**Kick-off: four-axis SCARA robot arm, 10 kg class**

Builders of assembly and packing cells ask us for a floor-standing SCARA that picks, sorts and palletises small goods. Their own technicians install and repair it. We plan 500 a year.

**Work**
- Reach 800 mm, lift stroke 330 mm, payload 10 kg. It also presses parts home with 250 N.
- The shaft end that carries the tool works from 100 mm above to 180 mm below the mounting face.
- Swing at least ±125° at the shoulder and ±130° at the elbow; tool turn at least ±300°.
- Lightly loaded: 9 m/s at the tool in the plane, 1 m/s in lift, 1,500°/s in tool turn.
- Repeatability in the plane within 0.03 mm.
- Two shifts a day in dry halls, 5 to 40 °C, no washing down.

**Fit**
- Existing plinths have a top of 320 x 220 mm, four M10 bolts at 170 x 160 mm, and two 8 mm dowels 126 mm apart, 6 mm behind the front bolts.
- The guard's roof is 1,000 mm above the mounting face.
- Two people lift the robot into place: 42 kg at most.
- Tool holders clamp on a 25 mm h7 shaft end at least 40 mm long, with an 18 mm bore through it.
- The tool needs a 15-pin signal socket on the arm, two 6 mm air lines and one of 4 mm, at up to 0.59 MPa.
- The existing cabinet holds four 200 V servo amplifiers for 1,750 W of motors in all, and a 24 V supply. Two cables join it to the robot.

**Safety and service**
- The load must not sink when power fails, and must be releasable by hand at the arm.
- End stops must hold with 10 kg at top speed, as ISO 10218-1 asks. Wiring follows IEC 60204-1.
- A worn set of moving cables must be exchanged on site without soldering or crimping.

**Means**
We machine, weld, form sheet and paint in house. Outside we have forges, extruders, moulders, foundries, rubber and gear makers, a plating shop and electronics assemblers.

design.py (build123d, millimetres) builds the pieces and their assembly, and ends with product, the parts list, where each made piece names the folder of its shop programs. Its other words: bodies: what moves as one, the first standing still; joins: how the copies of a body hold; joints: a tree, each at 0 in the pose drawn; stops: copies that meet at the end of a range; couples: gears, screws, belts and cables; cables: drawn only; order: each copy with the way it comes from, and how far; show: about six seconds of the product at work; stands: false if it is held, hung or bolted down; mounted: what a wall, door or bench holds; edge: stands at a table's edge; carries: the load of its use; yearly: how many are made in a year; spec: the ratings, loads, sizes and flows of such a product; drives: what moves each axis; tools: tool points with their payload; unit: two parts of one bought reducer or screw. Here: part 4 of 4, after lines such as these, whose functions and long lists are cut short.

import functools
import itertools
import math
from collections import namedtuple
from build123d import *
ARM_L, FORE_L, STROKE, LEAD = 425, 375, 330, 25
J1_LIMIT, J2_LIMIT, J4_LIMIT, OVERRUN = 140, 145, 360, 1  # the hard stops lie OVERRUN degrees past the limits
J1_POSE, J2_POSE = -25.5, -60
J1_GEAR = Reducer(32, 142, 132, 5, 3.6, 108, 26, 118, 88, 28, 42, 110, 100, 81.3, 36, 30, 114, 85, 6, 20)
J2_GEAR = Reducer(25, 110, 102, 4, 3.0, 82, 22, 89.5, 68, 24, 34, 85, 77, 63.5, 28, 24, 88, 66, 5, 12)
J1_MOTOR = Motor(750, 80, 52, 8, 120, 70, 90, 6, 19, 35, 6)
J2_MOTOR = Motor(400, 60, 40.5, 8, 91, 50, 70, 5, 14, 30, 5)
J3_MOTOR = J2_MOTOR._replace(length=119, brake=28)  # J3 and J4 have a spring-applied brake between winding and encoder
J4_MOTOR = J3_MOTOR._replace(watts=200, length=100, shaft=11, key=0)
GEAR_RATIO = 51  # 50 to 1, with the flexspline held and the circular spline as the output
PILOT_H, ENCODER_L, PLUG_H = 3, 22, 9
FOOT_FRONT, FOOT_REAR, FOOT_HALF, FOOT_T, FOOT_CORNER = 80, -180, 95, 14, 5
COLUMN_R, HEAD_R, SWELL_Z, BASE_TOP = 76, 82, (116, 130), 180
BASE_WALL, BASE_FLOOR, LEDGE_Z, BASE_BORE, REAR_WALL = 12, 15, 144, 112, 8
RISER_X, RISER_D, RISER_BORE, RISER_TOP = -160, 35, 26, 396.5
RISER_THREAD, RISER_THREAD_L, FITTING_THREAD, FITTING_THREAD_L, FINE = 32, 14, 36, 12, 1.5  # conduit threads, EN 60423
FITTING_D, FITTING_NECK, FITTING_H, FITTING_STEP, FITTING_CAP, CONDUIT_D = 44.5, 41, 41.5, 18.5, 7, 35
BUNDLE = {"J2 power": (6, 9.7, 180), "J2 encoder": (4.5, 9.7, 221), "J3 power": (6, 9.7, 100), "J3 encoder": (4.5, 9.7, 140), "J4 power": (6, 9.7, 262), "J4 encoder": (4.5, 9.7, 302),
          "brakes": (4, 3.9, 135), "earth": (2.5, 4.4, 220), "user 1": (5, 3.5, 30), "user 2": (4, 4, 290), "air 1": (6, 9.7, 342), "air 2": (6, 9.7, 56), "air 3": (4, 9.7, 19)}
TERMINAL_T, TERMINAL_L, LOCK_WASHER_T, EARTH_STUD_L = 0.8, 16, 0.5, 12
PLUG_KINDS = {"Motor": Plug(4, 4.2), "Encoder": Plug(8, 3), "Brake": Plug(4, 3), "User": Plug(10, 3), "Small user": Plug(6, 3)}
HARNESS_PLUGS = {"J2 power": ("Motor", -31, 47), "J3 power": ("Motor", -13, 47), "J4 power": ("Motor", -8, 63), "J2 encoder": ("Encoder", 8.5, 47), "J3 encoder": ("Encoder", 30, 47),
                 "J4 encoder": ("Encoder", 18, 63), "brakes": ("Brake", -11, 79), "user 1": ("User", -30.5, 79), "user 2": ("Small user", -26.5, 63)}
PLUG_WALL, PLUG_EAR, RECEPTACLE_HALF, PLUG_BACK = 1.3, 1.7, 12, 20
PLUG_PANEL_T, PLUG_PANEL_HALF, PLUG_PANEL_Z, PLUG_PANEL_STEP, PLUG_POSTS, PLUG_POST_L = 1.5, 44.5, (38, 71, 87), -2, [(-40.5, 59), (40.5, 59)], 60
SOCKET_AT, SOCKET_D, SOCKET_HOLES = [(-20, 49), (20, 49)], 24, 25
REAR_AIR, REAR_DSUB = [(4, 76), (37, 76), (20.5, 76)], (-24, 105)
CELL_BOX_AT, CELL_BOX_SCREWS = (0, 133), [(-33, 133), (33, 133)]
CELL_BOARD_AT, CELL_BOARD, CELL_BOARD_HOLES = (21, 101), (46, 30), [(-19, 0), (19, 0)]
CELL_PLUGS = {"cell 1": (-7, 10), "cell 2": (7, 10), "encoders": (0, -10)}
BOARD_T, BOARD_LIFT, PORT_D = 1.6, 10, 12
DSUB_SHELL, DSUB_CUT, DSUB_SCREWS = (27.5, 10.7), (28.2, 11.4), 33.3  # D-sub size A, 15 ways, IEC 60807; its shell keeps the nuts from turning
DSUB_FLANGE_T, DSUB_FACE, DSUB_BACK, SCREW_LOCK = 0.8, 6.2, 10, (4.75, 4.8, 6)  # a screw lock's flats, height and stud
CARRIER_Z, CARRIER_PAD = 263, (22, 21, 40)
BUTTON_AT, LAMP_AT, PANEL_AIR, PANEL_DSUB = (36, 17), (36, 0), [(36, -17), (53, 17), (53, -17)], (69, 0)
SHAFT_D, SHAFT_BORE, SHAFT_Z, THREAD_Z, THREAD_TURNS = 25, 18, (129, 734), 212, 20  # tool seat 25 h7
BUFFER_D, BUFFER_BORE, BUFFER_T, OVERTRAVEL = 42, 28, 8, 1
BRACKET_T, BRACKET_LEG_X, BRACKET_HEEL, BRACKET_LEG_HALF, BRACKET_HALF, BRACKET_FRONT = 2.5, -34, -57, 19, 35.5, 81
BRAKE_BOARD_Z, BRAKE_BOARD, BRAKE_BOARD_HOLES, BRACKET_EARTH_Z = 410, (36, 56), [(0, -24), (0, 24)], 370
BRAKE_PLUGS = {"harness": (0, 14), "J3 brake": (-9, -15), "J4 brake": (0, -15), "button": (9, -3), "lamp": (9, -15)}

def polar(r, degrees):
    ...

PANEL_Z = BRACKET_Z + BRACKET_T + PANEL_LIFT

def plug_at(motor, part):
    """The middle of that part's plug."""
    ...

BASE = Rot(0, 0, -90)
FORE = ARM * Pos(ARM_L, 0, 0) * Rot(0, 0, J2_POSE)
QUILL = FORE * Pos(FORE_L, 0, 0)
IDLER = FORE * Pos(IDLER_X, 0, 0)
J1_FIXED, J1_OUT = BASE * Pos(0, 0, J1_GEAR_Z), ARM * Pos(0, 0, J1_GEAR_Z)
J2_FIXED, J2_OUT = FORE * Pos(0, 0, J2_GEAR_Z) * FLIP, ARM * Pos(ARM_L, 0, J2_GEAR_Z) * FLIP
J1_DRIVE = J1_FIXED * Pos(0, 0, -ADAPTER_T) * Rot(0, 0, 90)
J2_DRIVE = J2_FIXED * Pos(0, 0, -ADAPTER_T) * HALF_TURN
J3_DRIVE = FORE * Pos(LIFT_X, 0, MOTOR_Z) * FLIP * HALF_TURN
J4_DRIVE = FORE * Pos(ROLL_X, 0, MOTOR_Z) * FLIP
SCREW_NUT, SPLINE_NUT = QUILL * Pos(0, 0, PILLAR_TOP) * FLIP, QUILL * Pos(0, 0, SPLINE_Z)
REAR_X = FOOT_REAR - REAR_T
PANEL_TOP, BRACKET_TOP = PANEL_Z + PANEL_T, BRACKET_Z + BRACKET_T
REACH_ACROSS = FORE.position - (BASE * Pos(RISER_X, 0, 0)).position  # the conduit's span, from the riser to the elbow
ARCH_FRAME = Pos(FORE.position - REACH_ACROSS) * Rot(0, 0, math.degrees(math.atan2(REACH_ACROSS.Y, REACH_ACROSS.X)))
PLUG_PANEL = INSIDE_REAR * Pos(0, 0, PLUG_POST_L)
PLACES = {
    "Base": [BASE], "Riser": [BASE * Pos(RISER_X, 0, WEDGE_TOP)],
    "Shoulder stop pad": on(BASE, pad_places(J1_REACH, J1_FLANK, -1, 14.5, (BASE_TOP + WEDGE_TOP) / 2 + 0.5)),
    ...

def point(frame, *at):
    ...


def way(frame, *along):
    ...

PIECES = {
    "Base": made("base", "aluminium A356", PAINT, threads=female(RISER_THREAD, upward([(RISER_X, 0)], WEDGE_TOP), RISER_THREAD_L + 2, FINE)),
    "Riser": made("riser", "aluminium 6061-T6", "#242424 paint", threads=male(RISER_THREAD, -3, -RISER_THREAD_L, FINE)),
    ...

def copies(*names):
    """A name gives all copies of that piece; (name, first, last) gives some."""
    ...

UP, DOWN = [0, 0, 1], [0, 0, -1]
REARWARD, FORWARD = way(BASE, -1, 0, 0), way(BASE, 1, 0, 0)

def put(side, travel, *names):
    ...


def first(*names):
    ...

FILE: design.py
def along_axis(name, travel, start=1, end=None, out=(0, 0, 1)):
    """One step for each copy, each along its own axis."""
    return [put(way(PLACES[name][k - 1], *out), travel, (name, k, k)) for k in range(start, (end or len(PLACES[name])) + 1)]


def looped(name):
    """An endless belt lies slack in the frame until its pulleys are in, is slipped over their flanges, and is tensioned by the screws"""
    return {"put": copies(name), "in_place": "threaded"}


def motor_of(name):
    return [f"{name} {part}" for part in ("motor", "rotor", "brake", "encoder") if f"{name} {part}" in PLACES]


def generator_of(name):
    return [f"{name} {part}" for part in ("coupling hub", "coupling disc", "wave generator")]


def earth_steps(k, travel=15):
    """Washer, terminal and washer on the k-th earth point."""
    return [*along_axis("Earth washer", travel, 2 * k - 1, 2 * k - 1), *along_axis("Earth terminal", travel, k, k), *along_axis("Earth washer", travel, 2 * k, 2 * k)]


def flanged(pulley, flange, *sides):
    return {"group": pulley.lower(), "steps": [first(pulley), *[put(side, 10, (flange, k, k)) for k, side in enumerate(sides, 1)]]}


def reducer_of(name):
    return [f"{name} {part}" for part in ("flexspline", "bearing outer ring", "bearing rollers", "bearing inner ring", "circular spline")]


def drive_group(name, ahead, back):
    return {"group": f"{name} drive", "steps": [
        first(f"{name} adapter"), put(back, 20, f"{name} lip seal"), put(back, 50, *motor_of(name)), put(back, 130, f"{name} motor screw"),
        {"put": copies(f"{name} key"), "path": [[8 * v for v in way(PLACES[f"{name} key"][0], 1, 0, 0)], [30 * v for v in ahead]]}, put(ahead, 40, *generator_of(name)), put(ahead, 30, f"{name} end washer"), put(ahead, 40, f"{name} end screw")]}


def reducer_steps(name, ahead):
    return [put(ahead, 60, f"{name} flange O-ring"), put(ahead, 60, *reducer_of(name)), put(ahead, 80, f"{name} ring screw"), put(ahead, 20, f"{name} spline O-ring")]


# Screws, set screws and the riser go in with medium threadlocker; the screws of the ABS cover have a nylon patch instead,
# the tension screws lock nuts, and the earth points serrated washers on bare metal
ORDER = [
    first("Base"), *along_axis("Shoulder stop pad", 15), put(UP, 30, "Riser"),
    drive_group("J1", UP, DOWN), put(UP, 380, "@J1 drive"), *reducer_steps("J1", UP),
    put(UP, 230, "Inner arm"), put(UP, 50, "J1 spline screw"), *along_axis("Port ring", 15, 1, 1), *along_axis("Port plug", 25, 1, 1), put(UP, 20, "Shoulder cap"), put(UP, 25, "Cap screw"),
    {"group": "forearm", "steps": [
        {"group": "elbow stop", "steps": [first("Elbow stop"), *along_axis("Elbow stop pad", 15)]},
        first("Forearm frame"), put(DOWN, 45, "@elbow stop"), put(DOWN, 65, "Elbow stop screw"), drive_group("J2", DOWN, UP), put(DOWN, 150, "@J2 drive"), *reducer_steps("J2", DOWN)]},
    put(UP, 60, "@forearm"), put(DOWN, 60, "J2 spline screw"), *along_axis("Port ring", 20, 2), *along_axis("Port plug", 30, 2), put(DOWN, 20, "Belly plate"), put(DOWN, 25, "Belly screw"),
    put(UP, 20, "Nut plate dowel"), put(UP, 140, "Spline nut", "Spline nut bearing"), put(UP, 100, ("Nut flange screw", 1, 6)),
    flanged("Spline nut pulley", "Spline nut flange", DOWN), put(UP, 80, "@spline nut pulley"), put(UP, 80, ("Nut pulley screw", 1, 4)),
    {"group": "idler", "steps": [
        {"group": "idler spindle", "steps": [
            first("Idler shaft"), put(DOWN, 30, ("Idler bearing inner ring", 2, 2), ("Idler bearing outer ring", 2, 2)), put(DOWN, 25, "Bearing spacer"),
            put(DOWN, 15, ("Idler bearing inner ring", 1, 1), ("Idler bearing outer ring", 1, 1)), put(DOWN, 10, "Shaft circlip")]},
        first("Idler carrier"), put(UP, 35, "@idler spindle"), put(UP, 60, "Bore circlip"), put(UP, 60, "Idler pinion"),
        *along_axis("Tension nut", 15, 5), *along_axis("Tension screw", 25, 5)]},
    put(UP, 110, "@idler"), put(UP, 110, ("Slot washer", 9, 12)), put(UP, 120, ("Slot screw", 9, 12)), looped("Second roll belt"),
    flanged("Idler wheel", "Idler wheel flange", DOWN), put(UP, 60, "@idler wheel"), put(UP, 50, "Idler wheel screw"), put(UP, 45, "Idler screw"),
    {"group": "quill", "steps": [
        first("Shaft", "Screw nut", "Screw nut bearing"), put(UP, 410, "Nut plate"), put(UP, 370, ("Buffer", 2, 2)), put(DOWN, 240, ("Nut flange screw", 7, 12)),
        flanged("Screw nut pulley", "Screw nut flange", DOWN, UP), put(DOWN, 220, "@screw nut pulley"), put(DOWN, 220, ("Nut pulley screw", 5, 8))]},
    put(UP, 330, "@quill"), put(UP, 120, "Nut plate screw"),
    {"group": "lift motor", "steps": [
        first(("Motor plate", 1, 1)), *along_axis("Tension nut", 15, 1, 2, DOWN), *along_axis("Tension screw", 25, 1, 2), put(UP, 60, *motor_of("J3")), put(UP, 130, "J3 motor screw"),
        *along_axis("J3 key", 50, out=(1, 0, 0)), put(DOWN, 50, "J3 motor pulley"), put(DOWN, 20, "J3 end washer"), put(DOWN, 25, "J3 end screw"), *along_axis("Set screw", 50, 1, 2)]},
    put(UP, 110, "@lift motor"), looped("Lift belt"), put(UP, 130, ("Slot washer", 1, 4)), put(UP, 140, ("Slot screw", 1, 4)),
    {"group": "roll motor", "steps": [
        first(("Motor plate", 2, 2)), *along_axis("Tension nut", 15, 3, 4, DOWN), *along_axis("Tension screw", 25, 3, 4), put(UP, 60, *motor_of("J4")), put(UP, 110, "J4 motor screw"),
        put(DOWN, 35, "J4 motor pulley"), *along_axis("Set screw", 50, 3, 4)]},
    put(UP, 160, "@roll motor"), looped("First roll belt"), put(UP, 120, ("Slot washer", 5, 8)), put(UP, 130, ("Slot screw", 5, 8)),
    put(UP, 140, "Bracket post"),
    {"group": "bracket", "steps": [
        first("Cable bracket"), *along_axis("Earth stud", 20, 4, out=DOWN), put(UP, 20, ("Conduit fitting", 2, 2)), put(DOWN, 20, "Conduit nut"), put(UP, 15, "Panel standoff"), put(DOWN, 15, "Standoff nut"),
        *along_axis("Board standoff", 15, 3, 4), *along_axis("Board screw", 15, 5, 6), *along_axis("Brake board", 15), *along_axis("Board screw", 15, 7, 8),
        *earth_steps(4), *along_axis("Earth nut", 15, 4)]},
    put(UP, 160, "@bracket"), put(UP, 210, "Bracket screw"),
    {"group": "user panel", "steps": [
        first("User panel"), put(UP, 30, ("Air fitting", 3, 4), ("Small air fitting", 2, 2), "Brake release button", "Lamp"), put(DOWN, 25, ("Panel nut", 4, 8)),
        put(DOWN, 25, ("User socket", 2, 2)), put(UP, 15, ("Screw lock", 3, 4)), put(DOWN, 20, "User socket nut")]},
    put(UP, 60, "@user panel"), put(UP, 15, "Panel screw"),
    # The harness is connected in the open forearm and fed up through the fitting with its ends staggered, the widest plug first;
    # the slit insert is closed round its leads, and the cover is lowered over its free end
    put(UP, 45, ("Cable insert", 2, 2)),
    put(UP, 440, "Forearm cover"), *along_axis("Cover screw", 20), *along_axis("Rear cover screw", 20),
    {"group": "nose", "steps": [first("Nose cover"), put(DOWN, 15, ("Buffer", 1, 1))]}, put(DOWN, 120, "@nose"), put(DOWN, 40, "Nose screw"),
    # The upper collar, still loose, is pushed down while the snap ring goes into its groove, and is then drawn up over the ring
    put(DOWN, 70, ("Stop collar", 1, 1)), put(UP, 25, ("Stop collar", 2, 2)), put(UP, 10, "Snap ring"), *along_axis("Collar screw", 40),
    # The harness's free end is drawn through the conduit and down the riser; then the insert is closed round its leads and the conduit is seated
    put(UP, 20, ("Conduit fitting", 1, 1)), put(UP, 45, ("Cable insert", 1, 1)),
    # The connector plate is wired and tested on the bench;
    # while it is held behind the base, the harness is plugged to it and its earth wire is screwed to the base
    {"group": "connector plate", "steps": [
        first("Connector plate"), put(REARWARD, 20, ("Earth stud", 1, 3)),
        put(REARWARD, 25, "Power socket", "Encoder socket", ("User socket", 1, 1), ("Air fitting", 1, 2), ("Small air fitting", 1, 1)), put(FORWARD, 25, ("Panel nut", 1, 3)),
        put(REARWARD, 20, "Socket screw", ("Screw lock", 1, 2)), *earth_steps(1), *earth_steps(2), *earth_steps(3), put(FORWARD, 20, ("Earth nut", 1, 3)),
        put(FORWARD, 20, "Cell box", ("Board standoff", 1, 2)), put(FORWARD, 20, "Cell box screw", "Cell"), put(REARWARD, 15, ("Board screw", 1, 2)),
        put(FORWARD, 20, "Battery board"), put(FORWARD, 20, ("Board screw", 3, 4)),
        put(FORWARD, 25, "Plug panel post"), put(REARWARD, 20, ("Plug panel screw", 1, 2)), put(FORWARD, 20, "Plug panel"), put(FORWARD, 20, ("Plug panel screw", 3, 4)),
        *[put(FORWARD, 30, *[f"{kind} {half}" for kind in PLUG_KINDS]) for half in ("receptacle", "plug")]]},
    *earth_steps(5, 110), *along_axis("Earth screw", 120), put(REARWARD, 100, "@connector plate"), put(REARWARD, 25, "Connector plate screw"),
]

BODIES = {
    "base": copies("Base"),
    "J1 rotor": copies("J1 rotor", *generator_of("J1"), "J1 key", "J1 end washer", "J1 end screw"),
    "inner arm": copies("Inner arm", "Shoulder cap", "Cap screw", "Belly plate", "Belly screw", "Port ring", "Port plug",
                        *[f"{j} {part}" for j in ("J1", "J2") for part in ("bearing inner ring", "circular spline", "spline screw", "spline O-ring")]),
    "forearm": copies(
        "Forearm frame", "Elbow stop", "Elbow stop screw", "Elbow stop pad", "Forearm cover", "Cover screw", "Rear cover screw", "Nose cover", "Nose screw", ("Buffer", 1, 1),
        *[f"J2 {part}" for part in ("adapter", "flexspline", "bearing outer ring", "bearing rollers", "lip seal", "flange O-ring", "ring screw")],
        *[f"{j} {part}" for j in ("J2", "J3", "J4") for part in ("motor", "encoder", "motor screw")],
        "Screw nut bearing", "Spline nut bearing", "Nut flange screw", "Nut plate", "Nut plate screw", "Nut plate dowel", "Motor plate", "Slot washer", "Slot screw", "Tension screw", "Tension nut",
        "J3 brake", "J4 brake", "Lift belt", "First roll belt", "Second roll belt",
        "Idler carrier", "Idler bearing outer ring", "Bearing spacer", "Bore circlip", "Cable bracket", "Bracket post", "Bracket screw", ("Conduit fitting", 2, 2), "Conduit nut", ("Cable insert", 2, 2),
        "Brake board", ("Board standoff", 3, 4), ("Board screw", 5, 8), ("Earth terminal", 4, 4), ("Earth stud", 4, 4), ("Earth washer", 7, 8), ("Earth nut", 4, 4),
        "User panel", "Panel standoff", "Standoff nut", "Panel screw", "Brake release button", "Lamp", ("Air fitting", 3, 4), ("Small air fitting", 2, 2), ("Panel nut", 4, 8),
        ("User socket", 2, 2), ("Screw lock", 3, 4), "User socket nut"),
    "J2 rotor": copies("J2 rotor", *generator_of("J2"), "J2 key", "J2 end washer", "J2 end screw"),
    "J3 rotor": copies("J3 rotor", "J3 key", "J3 motor pulley", "J3 end washer", "J3 end screw", ("Set screw", 1, 2)),
    "screw nut": copies("Screw nut", "Screw nut pulley", "Screw nut flange", ("Nut pulley screw", 5, 8), ("Buffer", 2, 2)),
    "J4 rotor": copies("J4 rotor", "J4 motor pulley", ("Set screw", 3, 4)),
    "idler": copies("Idler shaft", "Idler pinion", "Idler wheel", "Idler wheel flange", "Idler wheel screw", "Idler screw", "Idler bearing inner ring", "Shaft circlip"),
    "spline nut": copies("Spline nut", "Spline nut pulley", "Spline nut flange", ("Nut pulley screw", 1, 4)),
    "shaft": copies("Shaft", "Stop collar", "Collar screw", "Snap ring"),
}


def hinge(name, fixed, moves, frame, z, **more):
    return {"name": name, "type": "hinge", "on": fixed, "moves": moves, "at": point(frame, 0, 0, z), "axis": UP, **more}


def pass_by(body, frame, at, along):
    return [body, point(frame, *at), way(frame, *along)]


def in_base(*stations):
    return [pass_by("base", BASE, *s) for s in stations]


def in_forearm(*stations):
    return [pass_by("forearm", FORE, *s) for s in stations]


def local(frame, place, *at):
    """A point of a piece, in its link's coordinates."""
    return tuple((frame.inverse() * place * Pos(*at)).position)


# The conduit arches from the riser to the elbow; rows are (share of the span, height, climb in degrees)
ARCH = [(0.16, 655, 47), (0.51, 741, 0), (0.85, 668, -45)]
SPARE_AT, SPARE_R, SPARE_RISE = (-104, 25, 20), 22, 2  # spare length in the base
SLACK_R, SLACK_RUN, SLACK_Z = 22, 32, 134  # the harness's loop, which lets the connector plate come away
EARTH_LOOP_AT, EARTH_LOOP_R, EARTH_LOOP_STEP = (-132, -39, 126), 24, 1.5  # the base's earth wire lets the connector plate come 200 away
BOARD_PLUG_H = 8


def arch(out=0.0, side=0.0):
    """The way through the conduit, so far toward the arch's outside and to its left."""
    length = REACH_ACROSS.length
    rows = [("base", 0, RISER_TOP + FITTING_H, 90), *[("inner arm", *row) for row in ARCH], ("forearm", 1, BRACKET_TOP + FITTING_H, -90)]
    return [pass_by(body, ARCH_FRAME, (share * length - polar(out, climb)[1], side, z + polar(out, climb)[0]), (polar(1, climb)[0], 0, polar(1, climb)[1])) for body, share, z, climb in rows]


def mouth(name):
    """Where a lead comes out of the conduit's fitting in the forearm."""
    out, side = polar(*BUNDLE[name][1:])
    return local(FORE, ARCH_FRAME, REACH_ACROSS.length + out, side, BRACKET_TOP - FITTING_THREAD_L - 2)


def harness(name, finish, start, end):
    """A lead from its stations at the connector plate up the riser, through the conduit and into the forearm."""
    d, (out, side) = BUNDLE[name][0], polar(*BUNDLE[name][1:])
    (x, y, z), foot = start[-1][0], local(BASE, ARCH_FRAME, -out, side, BASE_TOP - BASE_WALL)
    loop = [((x + SLACK_R, y, z + SLACK_R), (0, 0, 1)), ((foot[0] + SLACK_RUN, (foot[1] + y) / 2, SLACK_Z + out / 2), (-1, 0, 0.6))]
    return {"d": d, "finish": finish, "through": in_base(*start, *loop, (foot, (0, 0, 1))) + arch(out, side) + in_forearm((mouth(name), (0, 0, -1)), *end)}


def at_plug(name, depth):
    """On the axis of a lead's plug in the base, so far from the panel's face."""
    return local(BASE, PLUG_PANEL, *HARNESS_PLUGS[name][1:], PLUG_PANEL_T + depth), (1, 0, 0)


def plugged(name, finish, start, end):
    """The tail from a socket to the receptacle, and the harness's lead from the plug on."""
    return [lead(BUNDLE[name][0], finish, in_base((start, (1, 0, 0)), at_plug(name, -RECEPTACLE_HALF))), harness(name, finish, [at_plug(name, PLUG_BACK)], end)]


def user_lead(name, y):
    """From one user socket to the other, y off their middles."""
    end = [((24, y, 433), (1, 0, 0)), ((PANEL_DSUB[0] - DSUB_SHELL[1] / 2, y, PANEL_Z - DSUB_BACK + 1), (1, 0, 0.8))]
    return plugged(name, "grey plastic", (REAR_X + DSUB_BACK, REAR_DSUB[0] - y, REAR_DSUB[1]), end)


def socket_back(index, angle, r=6.5):
    (y, z), (dy, dz) = SOCKET_AT[index], polar(r, angle)
    return REAR_X + 16, y + dy, z + dz


def plug(drive, motor, part, dx=0, dy=0, dz=0, frame=FORE):
    x, y, z = local(frame, drive, *plug_at(motor, part))
    return x + dx, y + dy, z + dz


def to_air_port(index):
    (x0, y0, z0), (x, y) = mouth(f"air {index + 1}"), PANEL_AIR[index]
    return [(((x0 + x) / 2, (y0 + y) / 2, z0 - math.hypot(x - x0, y - y0) / 2), (x - x0, y - y0, 0)), ((x, y, PANEL_TOP - 20), (0, 0, 1))]


def through_plug(pad, outward):
    """Straight through a board's plug, away from its pad (1) or toward it (-1)."""
    x, y, z = pad
    return [((x + h, y, z), (outward, 0, 0)) for h in (0, BOARD_PLUG_H)[::outward]]


def cell_plug(name, outward):
    y, z = CELL_PLUGS[name]
    return through_plug((FOOT_REAR + BOARD_LIFT + BOARD_T, CELL_BOARD_AT[0] + y, CELL_BOARD_AT[1] + z), outward)


def brake_plug(name, outward):
    y, z = BRAKE_PLUGS[name]
    return through_plug((BRACKET_LEG_X + BOARD_LIFT + BOARD_T, y, BRAKE_BOARD_Z + z), outward)


def lead(d, finish, through):
    return {"d": d, "finish": finish, "through": through}


def earth_terminal(frame, index):
    return local(frame, PLACES["Earth terminal"][index], TERMINAL_L - 1, 0, 2.4)


def spare_turn(side):
    """A turn on the base's floor, which lets the connector plate come away for the cells."""
    (x, y, z), quarters = SPARE_AT, [polar(SPARE_R, 90 - 90 * k) for k in range(5)]
    return [((x + dx, side * (y + dy), z + k * SPARE_RISE), (dy, -side * dx, 2 * SPARE_RISE / math.pi)) for k, (dx, dy) in enumerate(quarters)]


def earth_loop():
    """An upright turn along the box's wall."""
    (x, y, z), quarters = EARTH_LOOP_AT, [polar(EARTH_LOOP_R, 270 + 90 * k) for k in range(5)]
    return [((x + dx, y - k * EARTH_LOOP_STEP, z + dz), (-dz, -2 * EARTH_LOOP_STEP / math.pi, dx)) for k, (dx, dz) in enumerate(quarters)]


POWER, SIGNAL, AIR, EARTH = "orange plastic", "green plastic", "blue plastic", "yellow plastic"
# The cabinet's stop button and door switch give a category 1 stop (IEC 60204-1): the amplifiers brake all four axes at peak torque, then the torque is taken off,
# the windings are shorted and both brakes drop. A power cut shorts the windings and drops the brakes at once.
# Supply rails, fused in the cabinet:
#   200 V three-phase from amplifier 1, 4.8 A rated, 15 A peak: power socket, 4 x 0.75 mm2 lead, J1 motor
#   200 V three-phase from amplifiers 2 and 3, 2.8 A rated, 9 A peak, and 4, 1.6 A rated, 5 A peak: power socket, motor plugs, conduit, 4 x 0.5 mm2 leads, J2, J3 and J4 motors
#   5 V 0.1 A and a serial pair from each amplifier: encoder socket, encoder plugs (not for J1), a shielded lead to each of the four encoders
#     each shield passes its plug on the two ways that the six cores leave free, and is bonded to the encoder socket's shell, which lies on the earthed plate
#   3.6 V 0.2 mA from the two cells: battery board, encoder socket's back, two cores of each encoder lead
#   24 V 0.7 A with the brake relay's contact and the lamp output: power socket, brake plug, conduit, brake board; from there the two brake coils (0.3 A each), release button and lamp
#   Protective earth: the power socket's middle pin to the first stud of the zinc-plated connector plate; from the second through the conduit to the bracket's stud, from the third to the base's screw;
#     the forearm's frame is bonded through the bracket's foot, and the inner arm, which holds nothing live, only through the reducers
#   For the tool: two leads of 9 and 6 x 0.14 mm2, 1 A each, from user socket through the two user plugs to user socket; two air tubes of 6 mm and one of 4 mm, 0.59 MPa
CABLES = [
    lead(CONDUIT_D, "#2c2c2c plastic", arch()),
    lead(6, POWER, in_base((socket_back(0, 270), (1, 0, 0)), *spare_turn(-1), (plug(J1_DRIVE, J1_MOTOR, "power", -PLUG_H / 2, frame=BASE), (1, 0, 0.5)))),
    lead(4.5, SIGNAL, in_base((socket_back(1, 270), (1, 0, 0)), *spare_turn(1), (plug(J1_DRIVE, J1_MOTOR, "encoder", -PLUG_H / 2, frame=BASE), (1, 0, 0)))),
    *plugged("J2 power", POWER, socket_back(0, 200), [((-11, 35, 370), (0, 0, -1)), (plug(J2_DRIVE, J2_MOTOR, "power", dz=8), (0, 0, -1))]),
    *plugged("J2 encoder", SIGNAL, socket_back(1, 200), [(plug(J2_DRIVE, J2_MOTOR, "encoder", dz=8), (0, 0, -1))]),
    *plugged("J3 power", POWER, socket_back(0, 340), [((46, 42, 397), (1, 0, -0.2)), (plug(J3_DRIVE, J3_MOTOR, "power", -7), (1, 0, 0))]),
    *plugged("J3 encoder", SIGNAL, socket_back(1, 340), [((46, 41, 428), (1, 0, 0)), (plug(J3_DRIVE, J3_MOTOR, "encoder", -7), (1, 0, 0))]),
    *plugged("J4 power", POWER, socket_back(0, 50), [((46, -42, 380), (1, 0, -0.2)), ((125, -38, 374), (1, 0, 0)), (plug(J4_DRIVE, J4_MOTOR, "power", -7), (1, 0, 0))]),
    *plugged("J4 encoder", SIGNAL, socket_back(1, 110), [((46, -41, 420), (1, 0, 0)), ((120, -37, 424), (1, 0, 0)), (plug(J4_DRIVE, J4_MOTOR, "encoder", -7), (1, 0, 0))]),
    *plugged("brakes", "grey plastic", socket_back(0, 130), brake_plug("harness", -1)),
    *user_lead("user 1", 3), *user_lead("user 2", -3),
    harness("earth", EARTH, [(earth_terminal(BASE, 1), (0.3, 1, 0)), ((-163, -8, 83), (1, 0.5, 0.2)), ((-120, -4, 92), (1, 0, 0)), ((-88, -4, 92), (1, 0, 0))], [((-12, -14, 400), (0, -0.3, -1)), (earth_terminal(FORE, 3), (-1, 0.5, 0))]),
    *[harness(f"air {k + 1}", AIR, [((REAR_X + 20, *port), (1, 0, 0)), ((REAR_X + 50, *port), (1, 0, 0))], to_air_port(k)) for k, port in enumerate(REAR_AIR)],
    lead(2.5, EARTH, in_base((socket_back(0, 0, 0), (1, 0, 0)), ((-153, -17, 60), (0, 0.3, 1)), ((-165, -14, 70), (-1, 0, 0)), (earth_terminal(BASE, 0), (-0.3, -1, 0)))),
    lead(2.5, EARTH, in_base((earth_terminal(BASE, 2), (0.3, 1, 0)), ((-164, -11, 95), (1, 0, 0.3)), ((-148, -25, 101), (0.5, -1, 0.1)), *earth_loop(), ((-92, -36, 104), (1, 0.6, 0.2)), ((-80, -14, 116), (0, 1, 0.6)), (earth_terminal(BASE, 4), (-0.2, 0.3, 1)))),
    *[lead(2, "red plastic", in_base(((FOOT_REAR + 12, 27, CELL_BOX_AT[1] + dz), (1, 0.3, 0)), ((FOOT_REAR + 28, 27, CELL_BOX_AT[1] - 12 + dz * 0.6), (0, -0.3, -1)), *cell_plug(name, -1))) for name, dz in (("cell 1", -7.6), ("cell 2", 7.6))],
    lead(3, "red plastic", in_base(*cell_plug("encoders", 1), ((-143, 29, 72), (0, 0, -1)), (socket_back(1, 40), (-1, 0, 0)))),
    lead(3, "red plastic", in_forearm(*brake_plug("J3 brake", 1), ((46, 41, 412), (1, 0, 0.2)), (plug(J3_DRIVE, J3_MOTOR, "brake", -7), (1, 0, 0)))),
    lead(3, "red plastic", in_forearm(*brake_plug("J4 brake", 1), ((46, -41, 397), (1, 0, 0)), ((120, -37, 396), (1, 0, 0)), (plug(J4_DRIVE, J4_MOTOR, "brake", -7), (1, 0, 0)))),
    *[lead(2.5, "white plastic", in_forearm(*brake_plug(name, 1), ((*at, PANEL_TOP - 18), (0, 0, 1)))) for at, name in ((BUTTON_AT, "button"), (LAMP_AT, "lamp"))],
]

product = {
    "name": "Four-axis SCARA robot, 800 mm reach, 10 kg payload",
    "yearly": 500,
    "pieces": PIECES,
    "bodies": BODIES,
    "joins": [
        *[[pad, "Base-1", "glue"] for pad in copies("Shoulder stop pad")], *[[pad, "Elbow stop-1", "glue"] for pad in copies("Elbow stop pad")],
        *[[f"{j} lip seal-1", f"{j} adapter-1", "press"] for j in ("J1", "J2")],
        *[[insert, fitting, "press"] for insert, fitting in zip(copies("Cable insert"), copies("Conduit fitting"))],
        *[[collar, "Shaft-1", "clamp"] for collar in copies("Stop collar")], ["Snap ring-1", "Shaft-1", "snap"],
        *[[inner, "Idler shaft-1", "press"] for inner in copies("Idler bearing inner ring")],
        *[[cell, "Cell box-1", "snap"] for cell in copies("Cell")],
        ["Buffer-1", "Nose cover-1", "glue"], ["Buffer-2", "Screw nut-1", "glue"],
        *[[f"{pulley}-1", flange, "stake"] for pulley, name in (("Screw nut pulley", "Screw nut flange"), ("Spline nut pulley", "Spline nut flange"), ("Idler wheel", "Idler wheel flange")) for flange in copies(name)],
        *[[dowel, "Forearm frame-1", "press"] for dowel in copies("Nut plate dowel")],
        *[[stud, "Connector plate-1", "press"] for stud in copies(("Earth stud", 1, 3))], ["Earth stud-4", "Cable bracket-1", "press"],
        *[[receptacle, "Plug panel-1", "snap"] for kind in PLUG_KINDS for receptacle in copies(f"{kind} receptacle")],
        *[[*pair, "snap"] for kind in PLUG_KINDS for pair in zip(copies(f"{kind} plug"), copies(f"{kind} receptacle"))],
    ],

    "joints": [
        hinge("J1", "base", "inner arm", J1_FIXED, J1_GEAR.ring / 2, range=[-J1_LIMIT - J1_POSE, J1_LIMIT - J1_POSE]),
        hinge("J2", "inner arm", "forearm", J2_FIXED, J2_GEAR.ring / 2, range=[-J2_LIMIT - J2_POSE, J2_LIMIT - J2_POSE]),
        hinge("J4", "forearm", "spline nut", SPLINE_NUT, -10, range=[-J4_LIMIT, J4_LIMIT]),
        {"name": "J3", "type": "slide", "on": "spline nut", "moves": "shaft", "at": point(SPLINE_NUT, 0, 0, -20), "axis": UP, "range": [-STROKE - OVERTRAVEL, OVERTRAVEL]},
        hinge("J1 rotor", "base", "J1 rotor", J1_DRIVE, -40), hinge("J2 rotor", "forearm", "J2 rotor", J2_DRIVE, -40),
        hinge("screw nut", "forearm", "screw nut", SCREW_NUT, -10), hinge("J3 rotor", "forearm", "J3 rotor", J3_DRIVE, -40),
        hinge("idler", "forearm", "idler", IDLER, CARRIER_Z), hinge("J4 rotor", "forearm", "J4 rotor", J4_DRIVE, -30),
    ],
    "stops": [{"joint": "J3", "at": -STROKE - OVERTRAVEL, "between": ["Stop collar-2", "Buffer-2"]}, {"joint": "J3", "at": OVERTRAVEL, "between": ["Stop collar-1", "Buffer-1"]}],
    "couples": [
        {"follows": "J1 rotor", "drive": "J1", "ratio": GEAR_RATIO, "between": ["J1 wave generator-1", "J1 circular spline-1"], "unit": True},
        {"follows": "J2 rotor", "drive": "J2", "ratio": -GEAR_RATIO, "between": ["J2 wave generator-1", "J2 circular spline-1"], "unit": True},
        {"follows": "screw nut", "drive": "J3", "ratio": -360 / LEAD, "between": ["Screw nut-1", "Shaft-1"], "unit": True},
        {"follows": "J3 rotor", "drive": "screw nut", "between": ["J3 motor pulley-1", "Screw nut pulley-1"], "belt": "Lift belt-1"},
        {"follows": "idler", "drive": "J4", "between": ["Idler pinion-1", "Spline nut pulley-1"], "belt": "Second roll belt-1"},
        {"follows": "J4 rotor", "drive": "idler", "between": ["J4 motor pulley-1", "Idler wheel-1"], "belt": "First roll belt-1"},
    ],
    # Without power, 111 N of shaft and payload ask 0.25 N m of J3's brake and 0.03 N m of J4's; each holds 1.3 N m
    # The speeds are each axis's own top speed. The controller lowers them by payload and pose, so that J2 stays within its 98 N m and its bearing within 258 N m:
    # with 10 kg, J1 runs at 350 degrees a second while the elbow is square. It also brakes ahead of the limits. The pads catch J1 at 50 and J2 at 115 degrees a second with 10 kg;
    # past them the arm meets the base's wedge, or the elbow's stud, which takes J2's 139 J at top speed
    "drives": [
        {"joint": "J1", "by": ["J1 motor-1", "J1 rotor-1"], "rated": 76, "peak": 216, "speed": 450},
        {"joint": "J2", "by": ["J2 motor-1", "J2 rotor-1"], "rated": 39, "peak": 98, "speed": 645},
        {"joint": "J3", "by": ["J3 motor-1", "J3 rotor-1"], "rated": 250, "peak": 750, "speed": 1176, "brake": True, "with": "J4"},
        {"joint": "J4", "by": ["J4 motor-1", "J4 rotor-1"], "rated": 9, "peak": 20, "speed": 1694, "brake": True},
    ],
    "tools": [{"on": "Shaft-1", "at": point(QUILL, 0, 0, SHAFT_Z[0]), "payload_kg": 10}],
    "cables": CABLES,
    "order": ORDER,
    "show": [
        {"move": {"J3": -200}, "seconds": 0.6}, {"move": {"J3": 0}, "seconds": 0.6},
        {"move": {"J1": 75, "J2": 130, "J4": 180}, "seconds": 1.6},
        {"move": {"J3": -STROKE}, "seconds": 0.8}, {"move": {"J3": 0}, "seconds": 0.8},
        {"move": {"J1": 0, "J2": 0, "J4": 0}, "seconds": 1.6},
    ],
    "stands": False,
    "mounted": ["Base-1"],
    "edge": [0, -1, FOOT_FRONT + 10],
    "carries": [{"on": ["Shaft-1"], "newtons": 250}],
    # The watts are the sum of the four motors' ratings; the load is the rated thrust, pressing a part home
    "spec": {"grams": 37000, "volts": 200, "watts": 1750, "loads": [{"on": "Shaft-1", "newtons": 250, "way": UP, "at": point(QUILL, 0, 0, SHAFT_Z[0])}]},
}
